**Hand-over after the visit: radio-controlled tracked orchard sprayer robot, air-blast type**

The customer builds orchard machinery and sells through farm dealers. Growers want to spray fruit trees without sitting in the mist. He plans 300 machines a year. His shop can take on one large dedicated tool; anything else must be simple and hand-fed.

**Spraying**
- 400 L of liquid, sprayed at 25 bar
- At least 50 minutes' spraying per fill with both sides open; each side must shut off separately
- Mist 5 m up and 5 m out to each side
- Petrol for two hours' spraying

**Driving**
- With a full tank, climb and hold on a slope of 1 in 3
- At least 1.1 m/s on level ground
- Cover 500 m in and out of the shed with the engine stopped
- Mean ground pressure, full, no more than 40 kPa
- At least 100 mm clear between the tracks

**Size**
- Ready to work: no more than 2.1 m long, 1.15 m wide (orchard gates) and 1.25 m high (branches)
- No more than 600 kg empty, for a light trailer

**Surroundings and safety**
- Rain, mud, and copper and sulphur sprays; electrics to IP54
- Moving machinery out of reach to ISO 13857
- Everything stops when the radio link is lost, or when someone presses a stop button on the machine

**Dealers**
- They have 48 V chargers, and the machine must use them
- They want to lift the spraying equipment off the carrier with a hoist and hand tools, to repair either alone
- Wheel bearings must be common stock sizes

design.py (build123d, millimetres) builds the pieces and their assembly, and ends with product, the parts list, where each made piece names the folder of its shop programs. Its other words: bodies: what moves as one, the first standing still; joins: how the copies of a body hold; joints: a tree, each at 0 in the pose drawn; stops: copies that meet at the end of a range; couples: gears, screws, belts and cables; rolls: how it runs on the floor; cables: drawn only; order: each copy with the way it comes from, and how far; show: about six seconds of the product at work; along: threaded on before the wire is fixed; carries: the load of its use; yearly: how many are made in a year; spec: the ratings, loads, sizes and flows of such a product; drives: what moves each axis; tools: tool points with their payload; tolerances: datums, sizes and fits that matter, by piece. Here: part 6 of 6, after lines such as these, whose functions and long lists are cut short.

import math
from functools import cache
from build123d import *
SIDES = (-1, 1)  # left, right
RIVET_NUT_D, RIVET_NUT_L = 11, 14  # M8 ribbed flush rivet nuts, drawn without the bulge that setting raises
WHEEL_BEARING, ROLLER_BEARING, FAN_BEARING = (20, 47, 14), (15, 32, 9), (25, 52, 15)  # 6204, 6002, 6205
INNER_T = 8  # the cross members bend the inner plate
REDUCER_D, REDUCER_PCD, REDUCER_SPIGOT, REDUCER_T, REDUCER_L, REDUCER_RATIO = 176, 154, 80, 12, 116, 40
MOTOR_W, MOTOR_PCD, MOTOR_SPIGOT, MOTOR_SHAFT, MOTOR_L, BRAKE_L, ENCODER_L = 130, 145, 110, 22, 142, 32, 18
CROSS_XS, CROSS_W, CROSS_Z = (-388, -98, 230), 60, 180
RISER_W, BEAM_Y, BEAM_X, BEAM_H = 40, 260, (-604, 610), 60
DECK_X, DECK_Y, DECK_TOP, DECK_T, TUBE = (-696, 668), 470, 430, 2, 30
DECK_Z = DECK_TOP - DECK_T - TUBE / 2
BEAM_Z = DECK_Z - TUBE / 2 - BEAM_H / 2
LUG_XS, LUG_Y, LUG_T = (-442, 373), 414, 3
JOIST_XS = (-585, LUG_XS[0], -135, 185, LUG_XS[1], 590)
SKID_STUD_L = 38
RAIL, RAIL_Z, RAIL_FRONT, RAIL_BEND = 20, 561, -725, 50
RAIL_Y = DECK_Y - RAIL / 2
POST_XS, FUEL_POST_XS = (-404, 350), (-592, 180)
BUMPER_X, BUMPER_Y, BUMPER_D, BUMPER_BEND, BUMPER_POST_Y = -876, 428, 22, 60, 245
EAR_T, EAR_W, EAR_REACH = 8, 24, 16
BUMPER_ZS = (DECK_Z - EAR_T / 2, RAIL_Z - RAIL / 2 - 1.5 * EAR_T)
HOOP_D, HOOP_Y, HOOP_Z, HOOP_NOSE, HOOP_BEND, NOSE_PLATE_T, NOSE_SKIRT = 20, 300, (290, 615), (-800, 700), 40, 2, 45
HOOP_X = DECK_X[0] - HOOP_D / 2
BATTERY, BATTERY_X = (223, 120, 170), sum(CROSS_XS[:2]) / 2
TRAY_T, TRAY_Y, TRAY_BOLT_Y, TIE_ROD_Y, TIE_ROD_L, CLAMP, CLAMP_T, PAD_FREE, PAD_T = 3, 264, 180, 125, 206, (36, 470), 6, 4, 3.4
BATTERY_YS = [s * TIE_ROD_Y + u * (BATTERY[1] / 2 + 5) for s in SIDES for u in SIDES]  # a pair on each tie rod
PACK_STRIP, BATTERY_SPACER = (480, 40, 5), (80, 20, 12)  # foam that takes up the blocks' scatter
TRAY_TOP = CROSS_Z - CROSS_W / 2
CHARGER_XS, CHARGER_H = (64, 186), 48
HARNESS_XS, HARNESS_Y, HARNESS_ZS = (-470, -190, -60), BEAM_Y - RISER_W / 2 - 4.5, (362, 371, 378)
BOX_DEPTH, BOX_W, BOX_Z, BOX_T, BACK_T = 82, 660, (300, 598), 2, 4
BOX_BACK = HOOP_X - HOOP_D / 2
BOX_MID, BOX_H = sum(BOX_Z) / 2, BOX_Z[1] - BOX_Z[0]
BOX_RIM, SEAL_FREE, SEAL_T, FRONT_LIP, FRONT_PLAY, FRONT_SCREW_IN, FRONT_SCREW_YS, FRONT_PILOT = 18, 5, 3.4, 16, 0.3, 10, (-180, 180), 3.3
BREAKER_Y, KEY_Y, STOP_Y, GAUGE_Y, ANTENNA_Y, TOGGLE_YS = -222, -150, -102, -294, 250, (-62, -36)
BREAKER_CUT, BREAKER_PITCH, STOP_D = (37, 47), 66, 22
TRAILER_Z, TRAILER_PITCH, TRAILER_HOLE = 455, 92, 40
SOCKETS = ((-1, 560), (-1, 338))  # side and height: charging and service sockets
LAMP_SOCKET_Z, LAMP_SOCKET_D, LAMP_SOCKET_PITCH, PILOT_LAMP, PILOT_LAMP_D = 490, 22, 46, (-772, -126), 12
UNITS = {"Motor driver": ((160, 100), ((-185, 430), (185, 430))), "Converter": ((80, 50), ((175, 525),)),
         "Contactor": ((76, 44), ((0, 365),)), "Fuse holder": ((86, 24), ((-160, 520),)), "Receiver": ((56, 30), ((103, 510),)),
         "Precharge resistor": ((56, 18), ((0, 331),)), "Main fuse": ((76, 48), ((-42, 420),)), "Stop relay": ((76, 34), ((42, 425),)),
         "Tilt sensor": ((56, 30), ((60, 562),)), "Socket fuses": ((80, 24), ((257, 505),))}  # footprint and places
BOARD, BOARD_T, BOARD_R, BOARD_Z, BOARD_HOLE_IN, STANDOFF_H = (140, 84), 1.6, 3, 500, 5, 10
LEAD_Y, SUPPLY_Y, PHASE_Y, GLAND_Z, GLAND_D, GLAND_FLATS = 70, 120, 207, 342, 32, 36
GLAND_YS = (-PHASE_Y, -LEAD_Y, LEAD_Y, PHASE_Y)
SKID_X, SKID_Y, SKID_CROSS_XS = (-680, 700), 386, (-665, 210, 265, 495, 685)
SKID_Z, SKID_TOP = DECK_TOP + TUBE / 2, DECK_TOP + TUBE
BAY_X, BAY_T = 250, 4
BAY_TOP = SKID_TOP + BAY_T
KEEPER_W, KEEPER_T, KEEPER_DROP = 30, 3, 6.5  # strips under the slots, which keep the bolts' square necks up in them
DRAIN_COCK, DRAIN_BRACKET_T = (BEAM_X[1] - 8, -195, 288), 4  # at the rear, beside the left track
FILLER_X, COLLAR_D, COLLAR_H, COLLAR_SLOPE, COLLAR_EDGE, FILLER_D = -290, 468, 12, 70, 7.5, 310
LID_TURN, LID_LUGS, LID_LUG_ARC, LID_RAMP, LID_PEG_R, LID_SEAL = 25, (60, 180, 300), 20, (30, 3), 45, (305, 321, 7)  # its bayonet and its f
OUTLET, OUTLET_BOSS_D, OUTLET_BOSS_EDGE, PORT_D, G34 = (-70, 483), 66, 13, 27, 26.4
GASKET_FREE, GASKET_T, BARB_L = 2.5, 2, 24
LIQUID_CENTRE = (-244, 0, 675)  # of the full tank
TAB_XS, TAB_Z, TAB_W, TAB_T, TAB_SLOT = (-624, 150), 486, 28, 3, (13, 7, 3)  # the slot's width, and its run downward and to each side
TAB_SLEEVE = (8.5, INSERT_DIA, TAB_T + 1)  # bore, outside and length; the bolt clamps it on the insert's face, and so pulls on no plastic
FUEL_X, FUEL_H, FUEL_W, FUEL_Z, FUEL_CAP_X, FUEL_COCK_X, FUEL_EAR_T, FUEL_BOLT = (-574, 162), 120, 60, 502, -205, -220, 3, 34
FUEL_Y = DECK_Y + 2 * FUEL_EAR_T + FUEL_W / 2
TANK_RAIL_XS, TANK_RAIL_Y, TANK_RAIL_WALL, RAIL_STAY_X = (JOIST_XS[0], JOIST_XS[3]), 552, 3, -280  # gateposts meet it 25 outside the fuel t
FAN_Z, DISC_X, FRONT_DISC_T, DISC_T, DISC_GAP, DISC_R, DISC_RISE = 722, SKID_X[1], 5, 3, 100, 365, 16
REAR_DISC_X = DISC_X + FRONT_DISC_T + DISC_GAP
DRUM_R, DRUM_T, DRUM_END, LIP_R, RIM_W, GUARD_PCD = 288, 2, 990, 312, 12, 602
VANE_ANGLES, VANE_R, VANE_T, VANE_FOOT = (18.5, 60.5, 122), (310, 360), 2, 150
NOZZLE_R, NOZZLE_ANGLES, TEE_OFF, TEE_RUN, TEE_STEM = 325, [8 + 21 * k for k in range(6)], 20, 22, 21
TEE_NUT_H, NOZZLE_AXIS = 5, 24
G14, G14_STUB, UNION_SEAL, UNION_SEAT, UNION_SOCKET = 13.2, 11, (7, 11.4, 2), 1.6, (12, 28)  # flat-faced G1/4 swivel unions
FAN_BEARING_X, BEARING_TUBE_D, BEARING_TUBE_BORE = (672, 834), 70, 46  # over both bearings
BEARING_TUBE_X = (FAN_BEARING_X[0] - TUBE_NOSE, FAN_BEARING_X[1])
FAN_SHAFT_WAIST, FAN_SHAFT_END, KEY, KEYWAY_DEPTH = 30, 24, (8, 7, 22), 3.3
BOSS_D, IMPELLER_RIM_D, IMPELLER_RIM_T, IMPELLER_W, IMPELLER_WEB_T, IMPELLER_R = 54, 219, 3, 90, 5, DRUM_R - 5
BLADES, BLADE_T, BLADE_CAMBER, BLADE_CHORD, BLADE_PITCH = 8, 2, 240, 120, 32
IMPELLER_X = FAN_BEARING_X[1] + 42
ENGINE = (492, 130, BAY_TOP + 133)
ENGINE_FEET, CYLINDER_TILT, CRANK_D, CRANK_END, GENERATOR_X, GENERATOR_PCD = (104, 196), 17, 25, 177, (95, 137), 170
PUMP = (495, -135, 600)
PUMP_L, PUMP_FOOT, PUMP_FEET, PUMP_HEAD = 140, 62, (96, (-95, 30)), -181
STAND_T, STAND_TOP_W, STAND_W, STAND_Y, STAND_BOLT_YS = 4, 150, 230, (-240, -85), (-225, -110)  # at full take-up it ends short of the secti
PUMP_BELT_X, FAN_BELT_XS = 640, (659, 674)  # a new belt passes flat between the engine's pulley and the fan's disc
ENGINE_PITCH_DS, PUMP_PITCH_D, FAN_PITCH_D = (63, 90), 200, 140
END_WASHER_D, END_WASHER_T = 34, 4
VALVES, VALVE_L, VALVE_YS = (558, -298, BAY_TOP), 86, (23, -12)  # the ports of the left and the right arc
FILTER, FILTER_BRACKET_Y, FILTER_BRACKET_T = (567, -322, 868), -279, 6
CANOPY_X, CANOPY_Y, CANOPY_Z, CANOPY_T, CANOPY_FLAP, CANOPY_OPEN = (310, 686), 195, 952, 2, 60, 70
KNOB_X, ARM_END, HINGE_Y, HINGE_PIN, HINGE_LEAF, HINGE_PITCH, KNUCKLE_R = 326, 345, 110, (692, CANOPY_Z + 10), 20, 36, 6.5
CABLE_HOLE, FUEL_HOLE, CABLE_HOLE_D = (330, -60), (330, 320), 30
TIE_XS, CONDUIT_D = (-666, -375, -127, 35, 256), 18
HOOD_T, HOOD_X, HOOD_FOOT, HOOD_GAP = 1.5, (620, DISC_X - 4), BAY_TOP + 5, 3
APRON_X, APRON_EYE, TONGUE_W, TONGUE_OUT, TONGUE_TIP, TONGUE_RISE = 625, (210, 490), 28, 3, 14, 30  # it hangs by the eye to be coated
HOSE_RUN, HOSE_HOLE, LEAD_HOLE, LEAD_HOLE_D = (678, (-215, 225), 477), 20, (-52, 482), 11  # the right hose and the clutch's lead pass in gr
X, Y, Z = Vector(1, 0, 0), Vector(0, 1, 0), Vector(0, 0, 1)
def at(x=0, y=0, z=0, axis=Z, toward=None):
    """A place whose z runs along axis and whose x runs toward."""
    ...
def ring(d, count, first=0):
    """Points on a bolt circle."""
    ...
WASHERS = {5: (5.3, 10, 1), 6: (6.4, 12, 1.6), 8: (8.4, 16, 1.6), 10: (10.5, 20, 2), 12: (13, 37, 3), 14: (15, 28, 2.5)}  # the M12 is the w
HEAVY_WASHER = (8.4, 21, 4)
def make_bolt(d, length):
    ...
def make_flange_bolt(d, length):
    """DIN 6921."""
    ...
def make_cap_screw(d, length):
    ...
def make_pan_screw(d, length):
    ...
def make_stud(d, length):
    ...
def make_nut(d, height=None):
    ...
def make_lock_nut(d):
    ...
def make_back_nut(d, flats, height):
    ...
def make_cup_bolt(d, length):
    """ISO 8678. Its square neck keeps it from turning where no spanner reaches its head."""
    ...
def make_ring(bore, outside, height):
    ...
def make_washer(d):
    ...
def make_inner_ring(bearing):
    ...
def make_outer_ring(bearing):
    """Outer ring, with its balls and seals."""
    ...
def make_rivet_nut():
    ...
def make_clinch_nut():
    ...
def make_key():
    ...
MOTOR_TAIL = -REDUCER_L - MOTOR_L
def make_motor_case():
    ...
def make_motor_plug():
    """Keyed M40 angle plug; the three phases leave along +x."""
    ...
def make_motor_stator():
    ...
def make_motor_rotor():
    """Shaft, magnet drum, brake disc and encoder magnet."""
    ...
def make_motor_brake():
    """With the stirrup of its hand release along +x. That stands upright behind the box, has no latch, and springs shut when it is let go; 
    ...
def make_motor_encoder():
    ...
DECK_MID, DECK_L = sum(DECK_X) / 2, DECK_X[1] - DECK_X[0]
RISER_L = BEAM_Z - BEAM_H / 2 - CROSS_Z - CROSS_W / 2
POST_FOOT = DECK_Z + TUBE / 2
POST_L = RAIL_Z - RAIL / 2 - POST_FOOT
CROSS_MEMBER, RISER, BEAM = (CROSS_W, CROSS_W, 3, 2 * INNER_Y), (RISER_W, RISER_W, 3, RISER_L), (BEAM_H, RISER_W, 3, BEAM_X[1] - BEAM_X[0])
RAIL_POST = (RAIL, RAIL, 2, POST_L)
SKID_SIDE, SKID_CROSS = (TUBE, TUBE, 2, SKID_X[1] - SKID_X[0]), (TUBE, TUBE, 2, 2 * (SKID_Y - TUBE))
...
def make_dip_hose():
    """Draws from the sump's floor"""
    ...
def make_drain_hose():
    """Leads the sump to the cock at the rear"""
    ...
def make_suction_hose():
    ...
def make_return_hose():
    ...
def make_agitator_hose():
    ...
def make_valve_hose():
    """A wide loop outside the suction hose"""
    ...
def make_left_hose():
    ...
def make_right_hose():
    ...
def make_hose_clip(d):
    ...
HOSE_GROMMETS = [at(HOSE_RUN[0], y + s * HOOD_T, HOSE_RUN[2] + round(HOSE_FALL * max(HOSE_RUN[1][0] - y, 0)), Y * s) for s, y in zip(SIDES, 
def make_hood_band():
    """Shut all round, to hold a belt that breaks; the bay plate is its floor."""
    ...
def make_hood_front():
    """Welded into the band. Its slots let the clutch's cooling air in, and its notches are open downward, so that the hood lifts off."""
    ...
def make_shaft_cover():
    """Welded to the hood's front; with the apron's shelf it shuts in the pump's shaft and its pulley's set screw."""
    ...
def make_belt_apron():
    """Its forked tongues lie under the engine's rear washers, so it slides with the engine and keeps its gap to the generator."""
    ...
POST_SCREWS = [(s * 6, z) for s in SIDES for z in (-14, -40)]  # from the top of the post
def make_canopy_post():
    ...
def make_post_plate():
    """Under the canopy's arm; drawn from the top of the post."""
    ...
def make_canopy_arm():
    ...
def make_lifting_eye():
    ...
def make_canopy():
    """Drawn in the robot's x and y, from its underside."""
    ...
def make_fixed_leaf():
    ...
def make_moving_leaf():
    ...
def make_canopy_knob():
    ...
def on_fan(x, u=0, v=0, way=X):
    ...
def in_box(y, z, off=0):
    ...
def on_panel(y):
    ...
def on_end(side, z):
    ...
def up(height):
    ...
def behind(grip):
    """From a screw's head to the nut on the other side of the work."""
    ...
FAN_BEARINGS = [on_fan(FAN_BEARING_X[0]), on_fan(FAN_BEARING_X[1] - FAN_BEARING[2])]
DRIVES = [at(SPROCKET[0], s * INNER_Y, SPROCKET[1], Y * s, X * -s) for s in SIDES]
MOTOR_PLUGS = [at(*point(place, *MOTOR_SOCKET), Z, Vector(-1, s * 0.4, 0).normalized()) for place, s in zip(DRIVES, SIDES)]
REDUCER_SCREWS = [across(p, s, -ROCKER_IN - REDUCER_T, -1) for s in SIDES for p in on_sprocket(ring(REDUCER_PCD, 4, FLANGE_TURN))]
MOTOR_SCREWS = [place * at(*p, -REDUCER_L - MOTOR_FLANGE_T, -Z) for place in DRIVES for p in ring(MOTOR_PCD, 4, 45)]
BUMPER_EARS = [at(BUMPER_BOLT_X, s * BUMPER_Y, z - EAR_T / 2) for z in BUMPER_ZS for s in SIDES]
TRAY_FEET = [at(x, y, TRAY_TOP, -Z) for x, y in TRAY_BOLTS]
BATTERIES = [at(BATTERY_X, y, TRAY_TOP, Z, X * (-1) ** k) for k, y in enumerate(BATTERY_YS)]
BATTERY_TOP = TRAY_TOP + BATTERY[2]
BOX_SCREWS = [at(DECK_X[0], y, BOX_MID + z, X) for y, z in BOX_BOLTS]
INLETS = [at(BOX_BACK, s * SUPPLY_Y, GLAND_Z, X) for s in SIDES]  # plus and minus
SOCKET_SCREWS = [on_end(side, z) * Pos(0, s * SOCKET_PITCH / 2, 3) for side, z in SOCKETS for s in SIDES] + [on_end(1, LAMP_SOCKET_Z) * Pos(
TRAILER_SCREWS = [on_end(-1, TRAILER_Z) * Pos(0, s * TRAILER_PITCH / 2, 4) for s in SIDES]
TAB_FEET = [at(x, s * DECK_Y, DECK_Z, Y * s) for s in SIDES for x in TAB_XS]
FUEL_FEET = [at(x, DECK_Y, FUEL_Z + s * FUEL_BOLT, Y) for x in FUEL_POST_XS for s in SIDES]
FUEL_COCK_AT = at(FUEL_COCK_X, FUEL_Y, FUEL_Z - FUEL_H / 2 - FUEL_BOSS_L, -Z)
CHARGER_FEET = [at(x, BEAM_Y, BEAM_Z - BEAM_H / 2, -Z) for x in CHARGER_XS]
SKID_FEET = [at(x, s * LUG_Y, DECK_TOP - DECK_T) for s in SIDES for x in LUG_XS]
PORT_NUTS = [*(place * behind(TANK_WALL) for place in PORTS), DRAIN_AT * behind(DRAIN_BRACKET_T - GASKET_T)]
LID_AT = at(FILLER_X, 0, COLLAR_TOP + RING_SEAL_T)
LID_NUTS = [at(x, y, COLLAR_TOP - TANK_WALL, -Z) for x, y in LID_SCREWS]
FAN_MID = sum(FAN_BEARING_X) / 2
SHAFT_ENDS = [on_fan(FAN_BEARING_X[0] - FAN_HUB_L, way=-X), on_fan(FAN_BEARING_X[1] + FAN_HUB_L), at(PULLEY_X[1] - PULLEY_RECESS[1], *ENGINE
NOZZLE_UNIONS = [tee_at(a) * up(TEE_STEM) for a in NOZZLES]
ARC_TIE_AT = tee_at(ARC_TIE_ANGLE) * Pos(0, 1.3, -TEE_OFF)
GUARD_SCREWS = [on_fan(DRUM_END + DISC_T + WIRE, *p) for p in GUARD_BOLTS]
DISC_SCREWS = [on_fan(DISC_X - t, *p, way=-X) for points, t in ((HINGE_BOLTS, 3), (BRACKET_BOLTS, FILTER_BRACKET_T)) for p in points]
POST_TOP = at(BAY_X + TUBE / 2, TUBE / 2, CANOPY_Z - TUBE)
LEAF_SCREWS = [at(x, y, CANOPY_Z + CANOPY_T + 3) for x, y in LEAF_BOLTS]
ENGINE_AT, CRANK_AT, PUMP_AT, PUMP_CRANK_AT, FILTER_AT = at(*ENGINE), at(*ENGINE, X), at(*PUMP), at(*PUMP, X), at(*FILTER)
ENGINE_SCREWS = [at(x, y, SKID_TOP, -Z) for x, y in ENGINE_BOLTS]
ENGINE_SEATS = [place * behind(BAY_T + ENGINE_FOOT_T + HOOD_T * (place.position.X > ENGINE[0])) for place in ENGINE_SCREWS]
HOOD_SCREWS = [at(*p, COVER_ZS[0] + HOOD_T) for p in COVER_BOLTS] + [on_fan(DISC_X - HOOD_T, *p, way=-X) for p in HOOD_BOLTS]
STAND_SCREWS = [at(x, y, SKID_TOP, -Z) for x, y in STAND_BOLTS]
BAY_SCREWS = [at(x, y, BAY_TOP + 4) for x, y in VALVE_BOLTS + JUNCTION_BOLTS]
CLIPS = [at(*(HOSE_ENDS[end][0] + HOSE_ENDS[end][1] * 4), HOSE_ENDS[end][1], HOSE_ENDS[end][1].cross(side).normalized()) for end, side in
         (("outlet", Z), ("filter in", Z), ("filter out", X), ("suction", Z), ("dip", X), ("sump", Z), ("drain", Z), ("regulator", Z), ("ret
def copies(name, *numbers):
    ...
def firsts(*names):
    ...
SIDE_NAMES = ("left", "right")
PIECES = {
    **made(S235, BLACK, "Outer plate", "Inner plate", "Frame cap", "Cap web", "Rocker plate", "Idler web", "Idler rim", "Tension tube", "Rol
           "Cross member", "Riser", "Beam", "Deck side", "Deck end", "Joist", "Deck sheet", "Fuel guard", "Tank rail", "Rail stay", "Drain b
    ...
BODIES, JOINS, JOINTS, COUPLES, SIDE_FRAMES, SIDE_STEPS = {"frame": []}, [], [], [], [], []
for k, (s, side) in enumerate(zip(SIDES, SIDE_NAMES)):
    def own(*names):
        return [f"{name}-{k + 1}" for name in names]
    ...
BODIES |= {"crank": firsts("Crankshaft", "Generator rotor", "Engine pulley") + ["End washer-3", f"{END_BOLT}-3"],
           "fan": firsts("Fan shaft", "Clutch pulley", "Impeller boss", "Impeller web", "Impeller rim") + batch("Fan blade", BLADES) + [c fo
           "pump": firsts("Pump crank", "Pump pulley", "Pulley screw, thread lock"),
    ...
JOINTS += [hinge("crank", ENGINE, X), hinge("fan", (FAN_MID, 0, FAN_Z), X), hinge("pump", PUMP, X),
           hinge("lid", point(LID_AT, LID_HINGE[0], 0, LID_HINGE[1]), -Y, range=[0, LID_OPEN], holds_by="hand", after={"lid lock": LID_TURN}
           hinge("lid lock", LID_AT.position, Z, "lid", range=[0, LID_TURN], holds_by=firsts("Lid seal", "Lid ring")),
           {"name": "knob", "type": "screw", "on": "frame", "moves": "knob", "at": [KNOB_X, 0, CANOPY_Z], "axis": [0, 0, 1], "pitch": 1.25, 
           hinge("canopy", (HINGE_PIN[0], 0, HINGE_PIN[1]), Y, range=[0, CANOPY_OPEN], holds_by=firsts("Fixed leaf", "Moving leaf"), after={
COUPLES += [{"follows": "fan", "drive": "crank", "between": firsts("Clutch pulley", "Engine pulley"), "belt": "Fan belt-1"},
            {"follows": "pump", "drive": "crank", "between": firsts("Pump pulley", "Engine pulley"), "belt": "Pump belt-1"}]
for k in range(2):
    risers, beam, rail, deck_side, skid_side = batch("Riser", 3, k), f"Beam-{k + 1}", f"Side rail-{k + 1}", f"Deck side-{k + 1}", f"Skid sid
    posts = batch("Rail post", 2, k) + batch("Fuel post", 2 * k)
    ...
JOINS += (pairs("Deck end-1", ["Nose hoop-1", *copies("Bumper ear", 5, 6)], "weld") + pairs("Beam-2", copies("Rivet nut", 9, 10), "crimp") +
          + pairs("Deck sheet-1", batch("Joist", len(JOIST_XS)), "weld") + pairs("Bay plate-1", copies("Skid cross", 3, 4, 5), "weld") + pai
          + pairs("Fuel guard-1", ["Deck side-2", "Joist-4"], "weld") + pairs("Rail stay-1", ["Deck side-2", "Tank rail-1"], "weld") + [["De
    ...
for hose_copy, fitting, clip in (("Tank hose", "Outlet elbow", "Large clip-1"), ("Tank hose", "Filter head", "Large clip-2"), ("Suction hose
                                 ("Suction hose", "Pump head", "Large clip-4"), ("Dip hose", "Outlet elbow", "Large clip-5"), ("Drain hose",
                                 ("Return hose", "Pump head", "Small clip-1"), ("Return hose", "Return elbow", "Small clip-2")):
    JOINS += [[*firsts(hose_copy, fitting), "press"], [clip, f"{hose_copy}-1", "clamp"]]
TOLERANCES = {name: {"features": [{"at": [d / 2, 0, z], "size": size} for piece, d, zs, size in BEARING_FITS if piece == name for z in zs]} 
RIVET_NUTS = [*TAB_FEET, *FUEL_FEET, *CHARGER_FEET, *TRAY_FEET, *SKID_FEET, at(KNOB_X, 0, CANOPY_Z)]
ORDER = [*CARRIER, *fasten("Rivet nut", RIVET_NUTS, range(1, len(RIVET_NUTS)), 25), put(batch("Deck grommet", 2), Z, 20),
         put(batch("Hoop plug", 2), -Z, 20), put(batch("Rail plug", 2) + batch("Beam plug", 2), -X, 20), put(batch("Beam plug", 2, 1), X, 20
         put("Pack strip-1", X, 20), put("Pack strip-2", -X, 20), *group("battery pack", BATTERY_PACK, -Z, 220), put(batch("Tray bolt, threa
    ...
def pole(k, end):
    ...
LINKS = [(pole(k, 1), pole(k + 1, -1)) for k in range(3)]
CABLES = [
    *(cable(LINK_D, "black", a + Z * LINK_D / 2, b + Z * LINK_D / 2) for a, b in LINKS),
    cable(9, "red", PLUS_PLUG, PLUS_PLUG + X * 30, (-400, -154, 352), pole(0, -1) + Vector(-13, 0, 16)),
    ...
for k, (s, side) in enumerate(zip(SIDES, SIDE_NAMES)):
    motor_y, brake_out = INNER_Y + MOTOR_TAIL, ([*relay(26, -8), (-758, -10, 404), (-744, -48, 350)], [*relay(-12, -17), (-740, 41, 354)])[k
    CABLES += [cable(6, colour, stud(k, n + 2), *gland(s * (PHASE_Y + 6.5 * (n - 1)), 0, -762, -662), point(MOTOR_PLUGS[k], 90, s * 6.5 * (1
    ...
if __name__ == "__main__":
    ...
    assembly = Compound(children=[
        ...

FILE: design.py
        *[place * behind(REDUCER_T + INNER_T) * make_nut(10) for place in REDUCER_SCREWS],  # Reducer nut
        *[place * make_motor_case() for place in DRIVES],  # Motor case
        *[place * make_motor_stator() for place in DRIVES],  # Motor stator
        *[place * make_motor_plug() for place in MOTOR_PLUGS],  # Motor plug
        *[place * make_motor_rotor() for place in DRIVES],  # Motor rotor
        *[at(*point(place, z=MOTOR_TAIL), Y * s, Z) * make_motor_brake() for place, s in zip(DRIVES, SIDES)],  # Motor brake
        *[place * up(MOTOR_TAIL - BRAKE_L) * make_motor_encoder() for place in DRIVES],  # Motor encoder
        *[place * make_cap_screw(8, 25) for place in MOTOR_SCREWS],  # Motor screw, thread lock
        *[at(x, 0, CROSS_Z, Y, -Z) * make_cross_member() for x in CROSS_XS],  # Cross member
        *[at(x, s * BEAM_Y, CROSS_Z + (CROSS_W + RISER_L) / 2) * make_riser() for s in SIDES for x in CROSS_XS],  # Riser
        *[at(sum(BEAM_X) / 2, s * BEAM_Y, BEAM_Z, X, -Z) * make_beam() for s in SIDES],  # Beam
        *[at(x, 0, DECK_Z, Y, Z) * make_joist() for x in JOIST_XS],  # Joist
        *[at(DECK_MID, s * (DECK_Y - TUBE / 2), DECK_Z, X, Y * s) * make_deck_side() for s in SIDES],  # Deck side
        *[at(DECK_MID + s * (DECK_L - TUBE) / 2, 0, DECK_Z, Y, X * s) * make_deck_end() for s in SIDES],  # Deck end
        at(DECK_MID, 0, DECK_TOP) * make_deck_sheet(),  # Deck sheet-1
        at(*GUARD_TUBE[0], GUARD_TUBE[1] - GUARD_TUBE[0], Z) * make_fuel_guard(),  # Fuel guard-1
        at() * make_tank_rail(),  # Tank rail-1
        at(RAIL_STAY_X, DECK_Y + RAIL_STAY[3] / 2, DECK_Z, Y) * make_rail_stay(),  # Rail stay-1
        at(*DRAIN_COCK, X) * make_drain_bracket(),  # Drain bracket-1
        at(BOX_BACK, 0, BOX_Z[0]) * make_box_foot(),  # Box foot-1
        *[at(0, s * RAIL_Y, 0) * make_side_rail() for s in SIDES],  # Side rail
        *[at(x, s * RAIL_Y, POST_FOOT + POST_L / 2) * make_rail_post() for s in SIDES for x in POST_XS],  # Rail post
        *[at(x, RAIL_Y, POST_FOOT + POST_L / 2, Z, Y) * make_fuel_post() for x in FUEL_POST_XS],  # Fuel post
        at() * make_nose_hoop(),  # Nose hoop-1
        *[place * up(-HOOP_D) * make_hoop_sleeve() for place in BOX_SCREWS],  # Hoop sleeve
        at(HOOP_X, 0, HOOP_Z[1], Y.cross(NOSE_WAY), NOSE_WAY) * make_nose_plate(),  # Nose plate-1
        *[place * make_rivet_nut() for place in RIVET_NUTS],  # Rivet nut
        *[at(HOOP_X, s * HOOP_Y, HOOP_Z[0], -Z) * make_tube_plug(HOOP_D, HOOP_D, 2, True) for s in SIDES],  # Hoop plug
        *[at(RAIL_FRONT, s * RAIL_Y, RAIL_Z, -X) * make_tube_plug(*RAIL_POST[:3]) for s in SIDES],  # Rail plug
        *[at(x, s * BEAM_Y, BEAM_Z, X * e, Z) * make_tube_plug(*BEAM[:3]) for e, x in zip(SIDES, BEAM_X) for s in SIDES],  # Beam plug
        *[at(0, 0, z) * make_bumper_bar() for z in BUMPER_ZS],  # Bumper bar
        *[at(BUMPER_X, s * BUMPER_POST_Y, sum(BUMPER_ZS) / 2) * make_bumper_post() for s in SIDES],  # Bumper post
        *[place * make_bumper_ear() for place in BUMPER_EARS],  # Bumper ear
        *[place * at(0, 0, EAR_T, Z, -X) * make_bumper_ear() for place in BUMPER_EARS[:2]],  # Bumper ear
        *[place * at(0, 0, EAR_T, Z, Y * -s) * make_rail_ear() for place, s in zip(BUMPER_EARS[2:], SIDES)],  # Rail ear
        *[place * up(2 * EAR_T) * make_bolt(8, 30) for place in BUMPER_EARS],  # Bumper bolt
        *[place * behind(0) * make_lock_nut(8) for place in BUMPER_EARS],  # Bumper nut
        at(BATTERY_X, 0, TRAY_TOP) * make_battery_tray(),  # Battery tray-1
        *[place * make_battery() for place in BATTERIES],  # Battery
        *[at(x + e * CROSS_W / 2, 0, CROSS_Z, X * e) * make_foam(*PACK_STRIP) for x, e in zip(CROSS_XS, (1, -1))],  # Pack strip
        *[at(BATTERY_X + u * 60, y + e * (BATTERY[1] / 2 - 0.2), TRAY_TOP + 14, Y * e) * make_foam(*BATTERY_SPACER) for y in BATTERY_YS[::3] for e in SIDES for u in SIDES],  # Battery spacer
        at(*pole(0, -1)) * make_pole_unit(50),  # Pole fuse-1
        at(*pole(3, 1), Z, -X) * make_pole_unit(40),  # Battery sensor-1
        *[at(*a, Z, (b - a).normalized()) * make_pole_boot() for link in LINKS for a, b in (link, link[::-1])],  # Pole boot
        at(BATTERY_X, 0, BATTERY_TOP + PAD_T - PAD_FREE) * make_battery_pad(),  # Battery pad-1
        at(BATTERY_X, 0, BATTERY_TOP + PAD_T) * make_battery_clamp(),  # Battery clamp-1
        *[at(BATTERY_X, s * TIE_ROD_Y, TRAY_TOP + TIE_ROD_L - 15) * make_stud(8, TIE_ROD_L) for s in SIDES],  # Tie rod
        *[at(BATTERY_X, s * TIE_ROD_Y, z, way) * make_lock_nut(8) for z, way in ((TRAY_TOP - TRAY_T, -Z), (BATTERY_TOP + PAD_T + CLAMP_T, Z)) for s in SIDES],  # Tie rod nut
        *[place * up(TRAY_T) * make_bolt(8, 16) for place in TRAY_FEET],  # Tray bolt, thread lock
        at(sum(CHARGER_XS) / 2, BEAM_Y, BEAM_Z - BEAM_H / 2) * make_generator_controller(),  # Generator controller-1
        *[place * up(4) * make_bolt(8, 16) for place in CHARGER_FEET],  # Controller bolt, thread lock
        at(BOX_BACK, 0, BOX_MID) * make_box_back(),  # Box back-1
        at(BOX_BACK, 0, BOX_MID) * make_box_body(),  # Box body-1
        at(BOX_BACK, 0, BOX_MID) * make_box_seal(),  # Box seal-1
        at(BOX_BACK, 0, BOX_MID) * make_box_lid(),  # Box lid-1
        *[at(BOX_BACK + x, y, z + s * (FRONT_PLAY + BOX_T), Z * s) * make_pan_screw(4.2, 9.5) for s, z in zip(SIDES, BOX_Z) for x, y in FRONT_SCREWS],  # Front screw
        *[place * make_bolt(6, 35) for place in BOX_SCREWS],  # Box bolt
        *[place * behind(BACK_T + HOOP_D) * make_lock_nut(6) for place in BOX_SCREWS],  # Box nut
        *[at(BOX_BACK, y, GLAND_Z, X) * make_gland() for y in GLAND_YS],  # Cable gland
        *[in_box(y, GLAND_Z) * make_back_nut(GLAND_D, GLAND_FLATS, 5) for y in GLAND_YS],  # Gland nut
        *[in_box(*yz) * make_motor_driver() for yz in UNITS["Motor driver"][1]],  # Motor driver
        *[in_box(*yz) * make_converter() for yz in UNITS["Converter"][1]],  # Converter
        *[in_box(*yz) * make_contactor() for yz in UNITS["Contactor"][1]],  # Contactor
        *[in_box(*yz) * make_fuse_holder() for yz in UNITS["Fuse holder"][1]],  # Fuse holder
        *[in_box(*yz) * make_receiver() for yz in UNITS["Receiver"][1]],  # Receiver
        *[in_box(*yz) * make_precharge_resistor() for yz in UNITS["Precharge resistor"][1]],  # Precharge resistor
        *[in_box(*yz) * make_main_fuse() for yz in UNITS["Main fuse"][1]],  # Main fuse
        *[in_box(*yz) * make_stop_relay() for yz in UNITS["Stop relay"][1]],  # Stop relay
        *[in_box(*yz) * make_tilt_sensor() for yz in UNITS["Tilt sensor"][1]],  # Tilt sensor
        *[in_box(*yz) * make_fuse_holder("Socket fuses") for yz in UNITS["Socket fuses"][1]],  # Socket fuses
        *[place * make_battery_socket() for place in INLETS],  # Battery socket
        *[place * make_battery_plug() for place in INLETS],  # Battery plug
        *[in_box(y, BOX_MID + z, 3) * make_pan_screw(4, 8) for y, z in UNIT_SCREWS],  # Unit screw, nylon patch
        *[in_box(y, BOX_MID + z) * make_standoff() for y, z in STANDOFFS],  # Standoff
        in_box(0, BOARD_Z, STANDOFF_H) * make_control_board(),  # Control board-1
        *[in_box(y, BOX_MID + z, STANDOFF_H + BOARD_T) * make_pan_screw(3, 6) for y, z in STANDOFFS],  # Board screw, thread lock
        on_panel(BREAKER_Y) * make_breaker(),  # Breaker-1
        on_panel(KEY_Y) * make_key_switch(),  # Key switch-1
        on_panel(STOP_Y) * make_stop_button(),  # Stop button-1
        on_panel(GAUGE_Y) * make_battery_gauge(),  # Battery gauge-1
        on_panel(ANTENNA_Y) * make_antenna(),  # Antenna-1
        *[on_panel(y) * make_toggle() for y in TOGGLE_YS],  # Toggle switch
        *[on_panel(y) * make_nut(6, 3.2) for y in TOGGLE_YS],  # Toggle nut
        *[on_panel(y) * behind(BOX_T) * make_nut(20, 10) for y in (KEY_Y, GAUGE_Y)],  # Large panel nut
        *[place * behind(BACK_T) * make_nut(20, 10) for place in INLETS],  # Large panel nut
        on_panel(ANTENNA_Y) * behind(BOX_T) * make_nut(16, 8),  # Small panel nut-1
        on_panel(STOP_Y) * behind(BOX_T) * make_back_nut(STOP_D, 27, 5),  # Stop nut-1
        on_end(*SOCKETS[0]) * make_socket(),  # Charging socket-1
        on_end(*SOCKETS[1]) * make_socket(),  # Service socket-1
        on_end(1, LAMP_SOCKET_Z) * make_lamp_socket(),  # Lamp socket-1
        at(*PILOT_LAMP, BOX_Z[1]) * make_pilot_lamp(),  # Pilot lamp-1
        at(*PILOT_LAMP, BOX_Z[1]) * behind(BOX_T) * make_back_nut(PILOT_LAMP_D, 16, 3),  # Lamp nut-1
        *[place * make_pan_screw(4, 12) for place in SOCKET_SCREWS],  # Socket screw
        *[place * behind(3 + BOX_T) * make_lock_nut(4) for place in SOCKET_SCREWS],  # Socket nut
        on_end(-1, TRAILER_Z) * make_trailer_socket(),  # Trailer socket-1
        on_end(-1, TRAILER_Z) * make_trailer_plug(),  # Trailer plug-1
        *[place * make_bolt(6, 16) for place in TRAILER_SCREWS],  # Trailer bolt
        *[place * behind(4 + BOX_T) * make_lock_nut(6) for place in TRAILER_SCREWS],  # Trailer nut
        *[at(x, -RAIL_Y, RAIL_Z) * make_cable_tie() for x in TIE_XS],  # Cable tie
        *[at(x, BEAM_Y, BEAM_Z) * make_harness_tie() for x in HARNESS_XS],  # Harness tie
        ARC_TIE_AT * make_arc_tie(),  # Arc tie-1
        *[at(sum(SKID_X) / 2, s * (SKID_Y - TUBE / 2), SKID_Z, X) * make_skid_side() for s in SIDES],  # Skid side
        *[at(x, 0, SKID_Z, Y) * make_skid_cross() for x in SKID_CROSS_XS],  # Skid cross
        *[at(x, s * (SKID_Y - TUBE / 2), SKID_Z, X * e) * make_tube_plug(*SKID_SIDE[:3]) for e, x in zip(SIDES, SKID_X) for s in SIDES],  # Skid plug
        *[at(x, 0, CANOPY_Z - TUBE / 2, X * e) * make_tube_plug(*SKID_SIDE[:3]) for e, x in zip(SIDES, (BAY_X, ARM_END))],  # Skid plug
        *[at(x, s * LUG_Y, DECK_TOP, Z, X * s) * make_skid_lug() for s in SIDES for x in LUG_XS],  # Skid lug
        *[place * up(DECK_T + LUG_T) * make_washer(8) for place in SKID_FEET],  # Skid washer
        *[place * up(SKID_STUD_L - RIVET_NUT_L) * make_stud(8, SKID_STUD_L) for place in SKID_FEET],  # Skid stud, thread lock
        *[place * up(DECK_T + LUG_T + WASHERS[8][2]) * make_lock_nut(8) for place in SKID_FEET],  # Skid nut
        *[at(x, 0, SKID_TOP - KEEPER_DROP) * make_bolt_keeper() for x in sorted({x for x, _ in ENGINE_BOLTS + STAND_BOLTS})],  # Bolt keeper
        at(0, 0, BAY_TOP) * make_bay_plate(),  # Bay plate-1
        *[at(*p, BAY_TOP) * make_grommet(CABLE_HOLE_D, BAY_T) for p in (CABLE_HOLE, FUEL_HOLE)],  # Bay grommet
        *[at(*p, DECK_TOP) * make_grommet(CABLE_HOLE_D, DECK_T) for p in (CABLE_HOLE, FUEL_HOLE)],  # Deck grommet
        at() * make_tank(),  # Tank-1
        *[place * make_tank_insert() for place in TANK_INSERTS],  # Tank insert
        *[at(x, 0, 0, Z, X * s) * make_tank_tab() for s in SIDES for x in TAB_XS],  # Tank tab
        *[place * make_tab_sleeve() for place in TANK_INSERTS],  # Tab sleeve
        *[place * up(TAB_SLEEVE[2]) * make_ring(*HEAVY_WASHER) for place in TANK_INSERTS],  # Tab washer
        *[place * up(grip) * make_bolt(8, 16) for places, grip in ((TANK_INSERTS, TAB_SLEEVE[2] + HEAVY_WASHER[2]), (TAB_FEET, TAB_T)) for place in places],  # Tab bolt, thread lock
        at(FILLER_X, 0, COLLAR_TOP) * make_lid_gasket(),  # Lid gasket-1
        LID_AT * make_lid_ring(),  # Lid ring-1
        LID_AT * make_lid(),  # Lid-1
        LID_AT * make_lid_arm(),  # Lid arm-1
        LID_AT * up(10 - LID_SEAL[2]) * make_ring(*LID_SEAL),  # Lid seal-1
        LID_AT * make_basket(),  # Basket strainer-1
        *[at(x, y, COLLAR_TOP + RING_SEAL_T + RING_T) * make_pan_screw(5, 25) for x, y in LID_SCREWS],  # Lid screw
        *[place * make_washer(5) for place in LID_NUTS],  # Lid washer
        *[place * up(WASHERS[5][2]) * make_lock_nut(5) for place in LID_NUTS],  # Lid nut
        PORTS[0] * make_elbow(19, inner_tail=True),  # Outlet elbow-1
        PORTS[1] * make_elbow(13),  # Return elbow-1
        PORTS[2] * make_agitator(),  # Agitator-1
        PORTS[3] * make_float_switch(),  # Float switch-1
        PORTS[4] * make_elbow(19),  # Drain elbow-1
        DRAIN_AT * make_drain_cock(),  # Drain cock-1
        *[place * make_ring(G34, 36, GASKET_FREE) for place in PORTS],  # Port gasket
        *[place * make_back_nut(G34, 32, 8) for place in PORT_NUTS],  # Port nut
        at(sum(FUEL_X) / 2, FUEL_Y, FUEL_Z, X, Z) * make_fuel_tank(),  # Fuel tank-1
        *[at(x, FUEL_Y, FUEL_Z, Z * s, X * s) * make_fuel_end() for s, x in zip(SIDES, FUEL_X)],  # Fuel end
        at(FUEL_CAP_X, FUEL_Y, FUEL_Z + FUEL_H / 2) * make_filler_neck(),  # Filler neck-1
        at(FUEL_CAP_X, FUEL_Y, FUEL_Z + FUEL_H / 2 + NECK_OUTSIDE[0][1]) * make_fuel_cap(),  # Fuel cap-1
        at(FUEL_COCK_X, FUEL_Y, FUEL_Z - FUEL_H / 2, -Z) * make_fuel_boss(),  # Fuel boss-1
        FUEL_COCK_AT * make_fuel_cock(),  # Fuel cock-1
        FUEL_COCK_AT * make_ring(*COCK_SEAL),  # Cock seal-1
        FUEL_COCK_AT * up(COCK_SEAL[2]) * make_nut(FUEL_COCK_D, COCK_NUT_H),  # Cock nut-1
        *[place * up(FUEL_EAR_T) * make_bolt(8, 16) for place in FUEL_FEET],  # Fuel bolt, thread lock
        on_fan(DISC_X) * make_front_disc(),  # Front disc-1
        on_fan(REAR_DISC_X) * make_rear_disc(),  # Rear disc-1
        *[tee_at(s * a) * at(0, sum(VANE_R) / 2 - NOZZLE_R, FRONT_DISC_T + DISC_GAP / 2, X, Y) * make_guide_vane() for s in SIDES for a in VANE_ANGLES],  # Guide vane
        on_fan(DISC_X + FRONT_DISC_T) * make_floor_vane(),  # Floor vane-1
        on_fan(DISC_X + FRONT_DISC_T + CONE_INSIDE[-1][1], way=-X) * make_air_cone(),  # Air cone-1
        on_fan(REAR_DISC_X + DISC_T) * make_drum(),  # Drum-1

        on_fan(DRUM_END) * make_drum_lip(),  # Drum lip-1
        on_fan(DRUM_END + DISC_T - RIM_W) * make_drum_rim(),  # Drum rim-1
        on_fan(REAR_DISC_X + DISC_T) * make_throat_guard(),  # Throat guard-1
        on_fan(DRUM_END + DISC_T) * make_fan_guard(),  # Fan guard-1
        *[place * make_bolt(6, 16) for place in GUARD_SCREWS],  # Guard bolt
        *[place * behind(WIRE + DISC_T) * make_lock_nut(6) for place in GUARD_SCREWS],  # Guard nut
        on_fan(sum(BEARING_TUBE_X) / 2) * make_bearing_tube(),  # Bearing tube-1
        FAN_BEARINGS[0] * at(axis=-Z) * make_circlip(),  # Circlip-1
        *[place * make_inner_ring(FAN_BEARING) for place in FAN_BEARINGS],  # Fan bearing inner
        *[place * make_outer_ring(FAN_BEARING) for place in FAN_BEARINGS],  # Fan bearing outer
        on_fan(FAN_MID) * make_fan_shaft(),  # Fan shaft-1
        *[at(FAN_MID + s * KEY_AT, FAN_SHAFT_END / 2 - KEY_DEPTH, FAN_Z, Y) * make_key() for s in SIDES],  # Key
        on_fan(FAN_BEARING_X[1]) * make_impeller_boss(),  # Impeller boss-1
        on_fan(FAN_BEARING_X[1] + BOSS_OUTSIDE[-1][1]) * make_impeller_web(),  # Impeller web-1
        on_fan(IMPELLER_X - IMPELLER_W / 2) * make_impeller_rim(),  # Impeller rim-1
        *[on_fan(IMPELLER_X, way=-X) * Rot(0, 0, 360 * k / BLADES) * Rot(0, BLADE_PITCH, 0) * make_fan_blade() for k in range(BLADES)],  # Fan blade
        on_fan(CLUTCH_X) * make_clutch_pulley(),  # Clutch pulley-1
        on_fan(DISC_X) * make_clutch_coil(),  # Clutch coil-1
        *[on_fan(DISC_X) * at(*p, -COIL_EAR_T, -Z) * make_pan_screw(5, 10) for p in COIL_SCREWS],  # Coil screw, thread lock
        *[place * make_end_washer() for place in SHAFT_ENDS],  # End washer
        *[place * up(END_WASHER_T) * make_bolt(8, 20) for place in SHAFT_ENDS],  # End bolt, thread lock
        *[tee_at(s * NOZZLE_ANGLES[0]) * at(toward=X * s) * make_tee((1,)) for s in SIDES],  # Nozzle elbow
        *[tee_at(s * a) * make_tee(SIDES) for s in SIDES for a in NOZZLE_ANGLES[1:]],  # Nozzle tee
        *[tee_at(a) * up(FRONT_DISC_T) * make_back_nut(G14, 17, TEE_NUT_H) for a in NOZZLES],  # Tee nut
        *[place * make_nozzle() for place in NOZZLE_UNIONS],  # Nozzle
        *[place * make_union_nut() for place in NOZZLE_UNIONS],  # Nozzle nut
        *[place * make_union_seal() for place in NOZZLE_UNIONS],  # Nozzle seal
        *[place * at(0, 0, NOZZLE_AXIS, Y) * make_nozzle_cap() for place in NOZZLE_UNIONS],  # Nozzle cap
        *[tee_at(min(s * a, s * b)) * make_ring_hose() for s in SIDES for a, b in zip(NOZZLE_ANGLES, NOZZLE_ANGLES[1:])],  # Ring hose
        ENGINE_AT * make_engine_block(),  # Engine block-1
        CRANK_AT * make_crankshaft(),  # Crankshaft-1
        ENGINE_AT * make_engine_shroud(),  # Engine shroud-1
        ENGINE_AT * make_engine_tank(),  # Engine tank-1
        ENGINE_AT * make_muffler(),  # Muffler-1
        ENGINE_AT * make_muffler_shield(),  # Muffler shield-1
        ENGINE_AT * make_air_cleaner(),  # Air cleaner-1
        ENGINE_AT * make_carburettor(),  # Carburettor-1
        ENGINE_AT * CYLINDER_AT * make_valve_cover(),  # Valve cover-1
        ENGINE_AT * make_ignition_box(),  # Ignition box-1
        ENGINE_AT * make_fuel_pump(),  # Fuel pump-1
        ENGINE_AT * Pos(SELECTOR) * make_fuel_selector(),  # Fuel selector-1
        *[place * make_cup_bolt(10, 40) for place in ENGINE_SCREWS],  # Engine bolt
        *[place * make_washer(10) for place in ENGINE_SEATS],  # Engine washer
        *[place * up(WASHERS[10][2]) * make_lock_nut(10) for place in ENGINE_SEATS],  # Engine nut
        CRANK_AT * make_generator_stator(),  # Generator stator-1
        CRANK_AT * make_generator_rotor(),  # Generator rotor-1
        *[CRANK_AT * Pos(*p, GENERATOR_X[1] - 10) * make_cap_screw(8, 45) for p in ring(GENERATOR_PCD, 4, 45)],  # Generator screw, thread lock
        at(PULLEY_X[0], *ENGINE[1:], X) * make_engine_pulley(),  # Engine pulley-1
        *[at(x) * make_belt((*ENGINE[1:], ENGINE_PITCH_DS[1] / 2), (0, FAN_Z, FAN_PITCH_D / 2)) for x in FAN_BELT_XS],  # Fan belt
        at(PUMP_BELT_X) * make_belt((*ENGINE[1:], ENGINE_PITCH_DS[0] / 2), (*PUMP[1:], PUMP_PITCH_D / 2)),  # Pump belt-1
        at() * make_belt_apron(),  # Belt apron-1
        *[place * behind(2 * HOOD_T) * make_clinch_nut() for place in HOOD_SCREWS[:2]],  # Apron nut
        at(APRON_X, *LEAD_HOLE, X) * make_grommet(LEAD_HOLE_D, HOOD_T),  # Apron grommet-1
        at() * make_hood_band(),  # Hood band-1
        at() * make_hood_front(),  # Hood front-1
        at() * make_shaft_cover(),  # Shaft cover-1
        *[place * make_flange_bolt(6, 10) for place in HOOD_SCREWS],  # Hood bolt, nylon patch
        *[place * make_grommet(HOSE_HOLE, HOOD_T) for place in HOSE_GROMMETS],  # Hose grommet
        at(*PUMP[:2], BAY_TOP) * make_pump_stand(),  # Pump stand-1
        *[place * make_cup_bolt(8, 25) for place in STAND_SCREWS],  # Stand bolt
        *[place * behind(BAY_T + STAND_T) * make_washer(8) for place in STAND_SCREWS],  # Stand washer
        *[place * behind(BAY_T + STAND_T + WASHERS[8][2]) * make_lock_nut(8) for place in STAND_SCREWS],  # Stand nut
        *[at(x, y, PUMP[2] - PUMP_FOOT - STAND_T, -Z) * make_bolt(8, 16) for x, y in PUMP_BOLTS],  # Pump bolt, thread lock
        PUMP_AT * make_pump_case(),  # Pump case-1
        PUMP_CRANK_AT * make_pump_crank(),  # Pump crank-1
        PUMP_CRANK_AT * make_pump_pulley(),  # Pump pulley-1
        PUMP_CRANK_AT * at(0, PUMP_SHAFT / 2 + 8, 129, Y) * make_stud(8, 8),  # Pulley screw, thread lock-1
        PUMP_AT * make_pump_head(),  # Pump head-1
        PUMP_AT * Pos(0, PUMP_HEAD, COCK_Z + 26) * make_air_chamber(),  # Air chamber-1
        PUMP_AT * Pos(-75, PUMP_HEAD, COCK_Z + 42) * make_regulator(),  # Regulator-1
        PUMP_AT * Pos(-75, PUMP_HEAD, COCK_Z + 126) * make_regulator_knob(),  # Regulator knob-1
        PUMP_AT * Pos(71, PUMP_HEAD, COCK_Z + 20) * make_pressure_gauge(),  # Pressure gauge-1
        PUMP_AT * Pos(COCK_XS[0], PUMP_HEAD - 20, COCK_Z + 9) * make_cock_lever(),  # Agitator lever-1
        PUMP_AT * Pos(COCK_XS[1], PUMP_HEAD - 20, COCK_Z + 9) * make_cock_lever(),  # Spray lever-1
        at(*VALVES) * make_section_valves(),  # Section valves-1
        at(*JUNCTION) * make_junction_box(),  # Junction box-1
        *[place * make_pan_screw(5, 10) for place in BAY_SCREWS],  # Bay screw, nylon patch
        FILTER_AT * make_filter_head(),  # Filter head-1
        FILTER_AT * make_filter_bowl(),  # Filter bowl-1
        FILTER_AT * make_filter_screen(),  # Filter screen-1
        at(DISC_X, FILTER_BRACKET_Y, FILTER[2]) * make_filter_bracket(),  # Filter bracket-1
        *[FILTER_AT * at(s * FILTER_SCREW, FILTER_BACK + FILTER_BRACKET_T, 0, Y) * make_bolt(6, 20) for s in SIDES],  # Filter bolt
        at() * make_tank_hose(),  # Tank hose-1
        at() * make_dip_hose(),  # Dip hose-1
        at() * make_drain_hose(),  # Drain hose-1
        at() * make_suction_hose(),  # Suction hose-1
        at() * make_return_hose(),  # Return hose-1
        at() * make_agitator_hose(),  # Agitator hose-1
        at() * make_valve_hose(),  # Valve hose-1
        at() * make_left_hose(),  # Left hose-1
        at() * make_right_hose(),  # Right hose-1
        *[place * make_hose_tail() for place in UNIONS.values()],  # Hose tail
        *[place * make_union_nut() for place in UNIONS.values()],  # Union nut
        *[place * make_union_seal() for place in UNIONS.values()],  # Union seal
        *[place * make_hose_clip(26) for place in CLIPS[:7]],  # Large clip
        *[place * make_hose_clip(18) for place in CLIPS[7:]],  # Small clip
        at(BAY_X + TUBE / 2, 0, (BAY_TOP + CANOPY_Z - TUBE) / 2) * make_canopy_post(),  # Canopy post-1
        POST_TOP * make_post_plate(),  # Post plate-1
        *[POST_TOP * at(x, CANOPY_T, z, Y) * make_pan_screw(4.2, 9.5) for x, z in POST_SCREWS],  # Post screw
        at((BAY_X + ARM_END) / 2, 0, CANOPY_Z - TUBE / 2, X, Z) * make_canopy_arm(),  # Canopy arm-1
        at(BAY_X + TUBE / 2, 0, CANOPY_Z) * make_lifting_eye(),  # Lifting eye-1
        at(0, 0, CANOPY_Z) * make_canopy(),  # Canopy-1
        at(KNOB_X, 0, CANOPY_Z + CANOPY_T) * make_canopy_knob(),  # Canopy knob-1
        *[at(HINGE_PIN[0], s * HINGE_Y, HINGE_PIN[1]) * make_fixed_leaf() for s in SIDES],  # Fixed leaf
        *[at(HINGE_PIN[0], s * HINGE_Y, HINGE_PIN[1]) * make_moving_leaf() for s in SIDES],  # Moving leaf
        *[place * make_bolt(6, 16) for place in LEAF_SCREWS],  # Leaf bolt
        *[place * behind(3 + CANOPY_T) * make_lock_nut(6) for place in LEAF_SCREWS],  # Leaf nut
        *[place * make_bolt(6, 20) for place in DISC_SCREWS],  # Disc bolt
        *[on_fan(DISC_X + FRONT_DISC_T, *p) * make_lock_nut(6) for p in HINGE_BOLTS + BRACKET_BOLTS],  # Disc nut
    ])

# Each track drive: 5.7 N m x 40 x 0.94 lasting, up to 75 rpm, and twice that at peak; lightly loaded and with its field weakened, 117 rpm x 9 x 72 is 76 m/min.
# Full, it needs 200 N m to climb 20 degrees, 210 to pivot, and 350 for the moment of a turn on that slope.
# Facing down that slope, 158 N m a side hold it and 260 lift its tail. So the drivers give their peak only forward: they ramp at 0.5 m/s2 (181 N m),
#   brake with 34 A at most (230 N m with all drag), and back up with 50 A at most (243 N m).
# A spring brake holds 200 N m. On slopes over 10 degrees the board keeps the speed under 0.5 m/s, at which even a dead stop has half the energy to tip it.
# The engine turns the fan at 2310 rpm (4.5 kW), the pump at 1130 rpm (1.5 kW) and the generator (2 kW while the fan runs); the batteries give what a climb needs beyond that.
#   With belts of 95 % and a generator of 88 %, that takes 8.6 of its 10.5 kW.
# The tank holds 400 L under its sealed lid, whose breather lets air in freely, and out above 15 mbar. Of the pump's 30 L/min the nozzles take 6 and the agitator 9; the regulator returns the rest.
# Axle nuts are tightened to 80 N m, and the bolts in the tank's inserts to 10.
product = {
    "name": "Tracked orchard sprayer robot",
    "yearly": 300,
    "pieces": PIECES,
    "bodies": BODIES,
    "joins": JOINS,
    "joints": JOINTS,
    "couples": COUPLES,
    "stops": [{"joint": "lid", "at": 0, "between": firsts("Lid", "Lid ring")}, *({"joint": "lid lock", "at": end, "between": firsts("Lid", "Lid arm")} for end in (0, LID_TURN)),
              {"joint": "canopy", "at": 0, "between": firsts("Canopy", "Canopy arm")}, {"joint": "canopy", "at": CANOPY_OPEN, "between": firsts("Moving leaf", "Fixed leaf")}],
    "drives": [*({"joint": f"{side} sprocket", "by": copies("Motor stator", k + 1) + copies("Motor rotor", k + 1), "rated": 214, "peak": 428, "speed": 700, "brake": True} for k, side in enumerate(SIDE_NAMES)),
               {"joint": "crank", "by": firsts("Engine block", "Crankshaft"), "rated": 27.8, "peak": 31, "speed": 21600}],
    "carries": [{"on": ["Deck sheet-1"], "newtons": 3900}],
    "tools": [{"on": "Tank-1", "at": list(LIQUID_CENTRE), "payload_kg": 400}],
    "rolls": {"along": [-1, 0, 0], "wheels": [[f"{side} wheel 3", f"Wheel dish-{10 * k + 6}"] for k, side in enumerate(SIDE_NAMES)], "driven_by": "left wheel 3"},
    "tolerances": TOLERANCES,
    # 48 V rail: four 12 V 45 Ah blocks in series, plugged to the box in 25 mm2; a 300 A fuse on their pole guards that lead against a short.
    #   Behind the box's lid the 175 A fuse feeds the 126 A breaker, and the 80 A fuse the starter-generator (56 V, 54 A); so the breaker switches everything off and stops the engine.
    #   The generator's controller reads the sensor on the minus pole, and holds the charge to 11 A. To start, it gives 200 A a phase for 3 s: 30 N m.
    #   The contactor feeds both motor drivers (44 A lasting, 88 A peak each); 220 ohm charge them first through the stop relay, and the board closes it 5 s after that relay.
    #   The charging socket has a 30 A fuse; the key switch has one of 10 A, and feeds converter and gauge.
    # 12 V rail: the converter, limited to 15 A. It feeds the board (8 A), the pilot lamp, and the service and lamp sockets, each behind a 3 A fuse. 5 V rail: the board's regulator, 0.1 A, for controller, receiver and tilt sensor.
    # Each track motor: three 10 mm2 phases from its driver to its plug. Its encoder has a lead to the same driver; its brake (48 V, 0.5 A) is fed by that driver through a contact of the stop relay.
    # Board: a five-core lead to each driver, leads to the receiver, the tilt sensor, both toggles, the generator's controller, and the coils of contactor (0.5 A) and stop relay (33 mA).
    # Seven-core lead, trailer plug and conduit to the junction box: fan clutch (4 A), two section valves (1.5 A each), ignition relay and throttle servo, float switch.
    #   The board switches that lead's 12 V core, and so stops engine and pump: by the transmitter's stop, and when the link is lost. Both stop the drives too.
    #   A float that is down for 5 s only shuts the valves and drops the fan; engine and generator run on, and the spray toggle overrides it for a rinse.
    # The stop button's first contact feeds the coils of contactor and stop relay, and a gate in both drivers' enable. Pressed, or with the key off, and whatever the controller does,
    #   the drivers are disabled and cut from the battery, precharge too, and the relay breaks both brakes' current, so that their springs close them.
    #   Its second lies in the seven-core lead's 12 V core: fan clutch and valves drop, and the engine stops. The junction box's diode, from ground to that core, takes their coils' current.
    "cables": CABLES,
    "order": ORDER,
    "show": [{"move": {"lid lock": LID_TURN}, "seconds": 0.4}, {"move": {"lid": 110}, "seconds": 1}, {"move": {"lid": 0}, "seconds": 0.8}, {"move": {"lid lock": 0}, "seconds": 0.4},
             {"move": {"left sprocket": 400, "right sprocket": 400, "crank": 2160}, "seconds": 3, "steady": True},
             {"move": {"left sprocket": 520, "right sprocket": 640, "crank": 3240}, "seconds": 1.5, "steady": True}],
    "spec": {"size": [1900, 1060, 1150], "grams": 515000, "volts": 48, "use": "vehicle, outdoor, wet", "ip": 54,
             "loads": [{"in": "Pump head-1", "bar": 25}, {"in": "Tank-1", "bar": 0.06}],
             "flows": [{"of": "water", "in": list(DIP_MOUTH + Z * 6), "out": list(point(tee_at(s * NOZZLE_ANGLES[0]), 0, 30, TEE_STEM + NOZZLE_AXIS)), "bore": 4} for s in SIDES]},
}
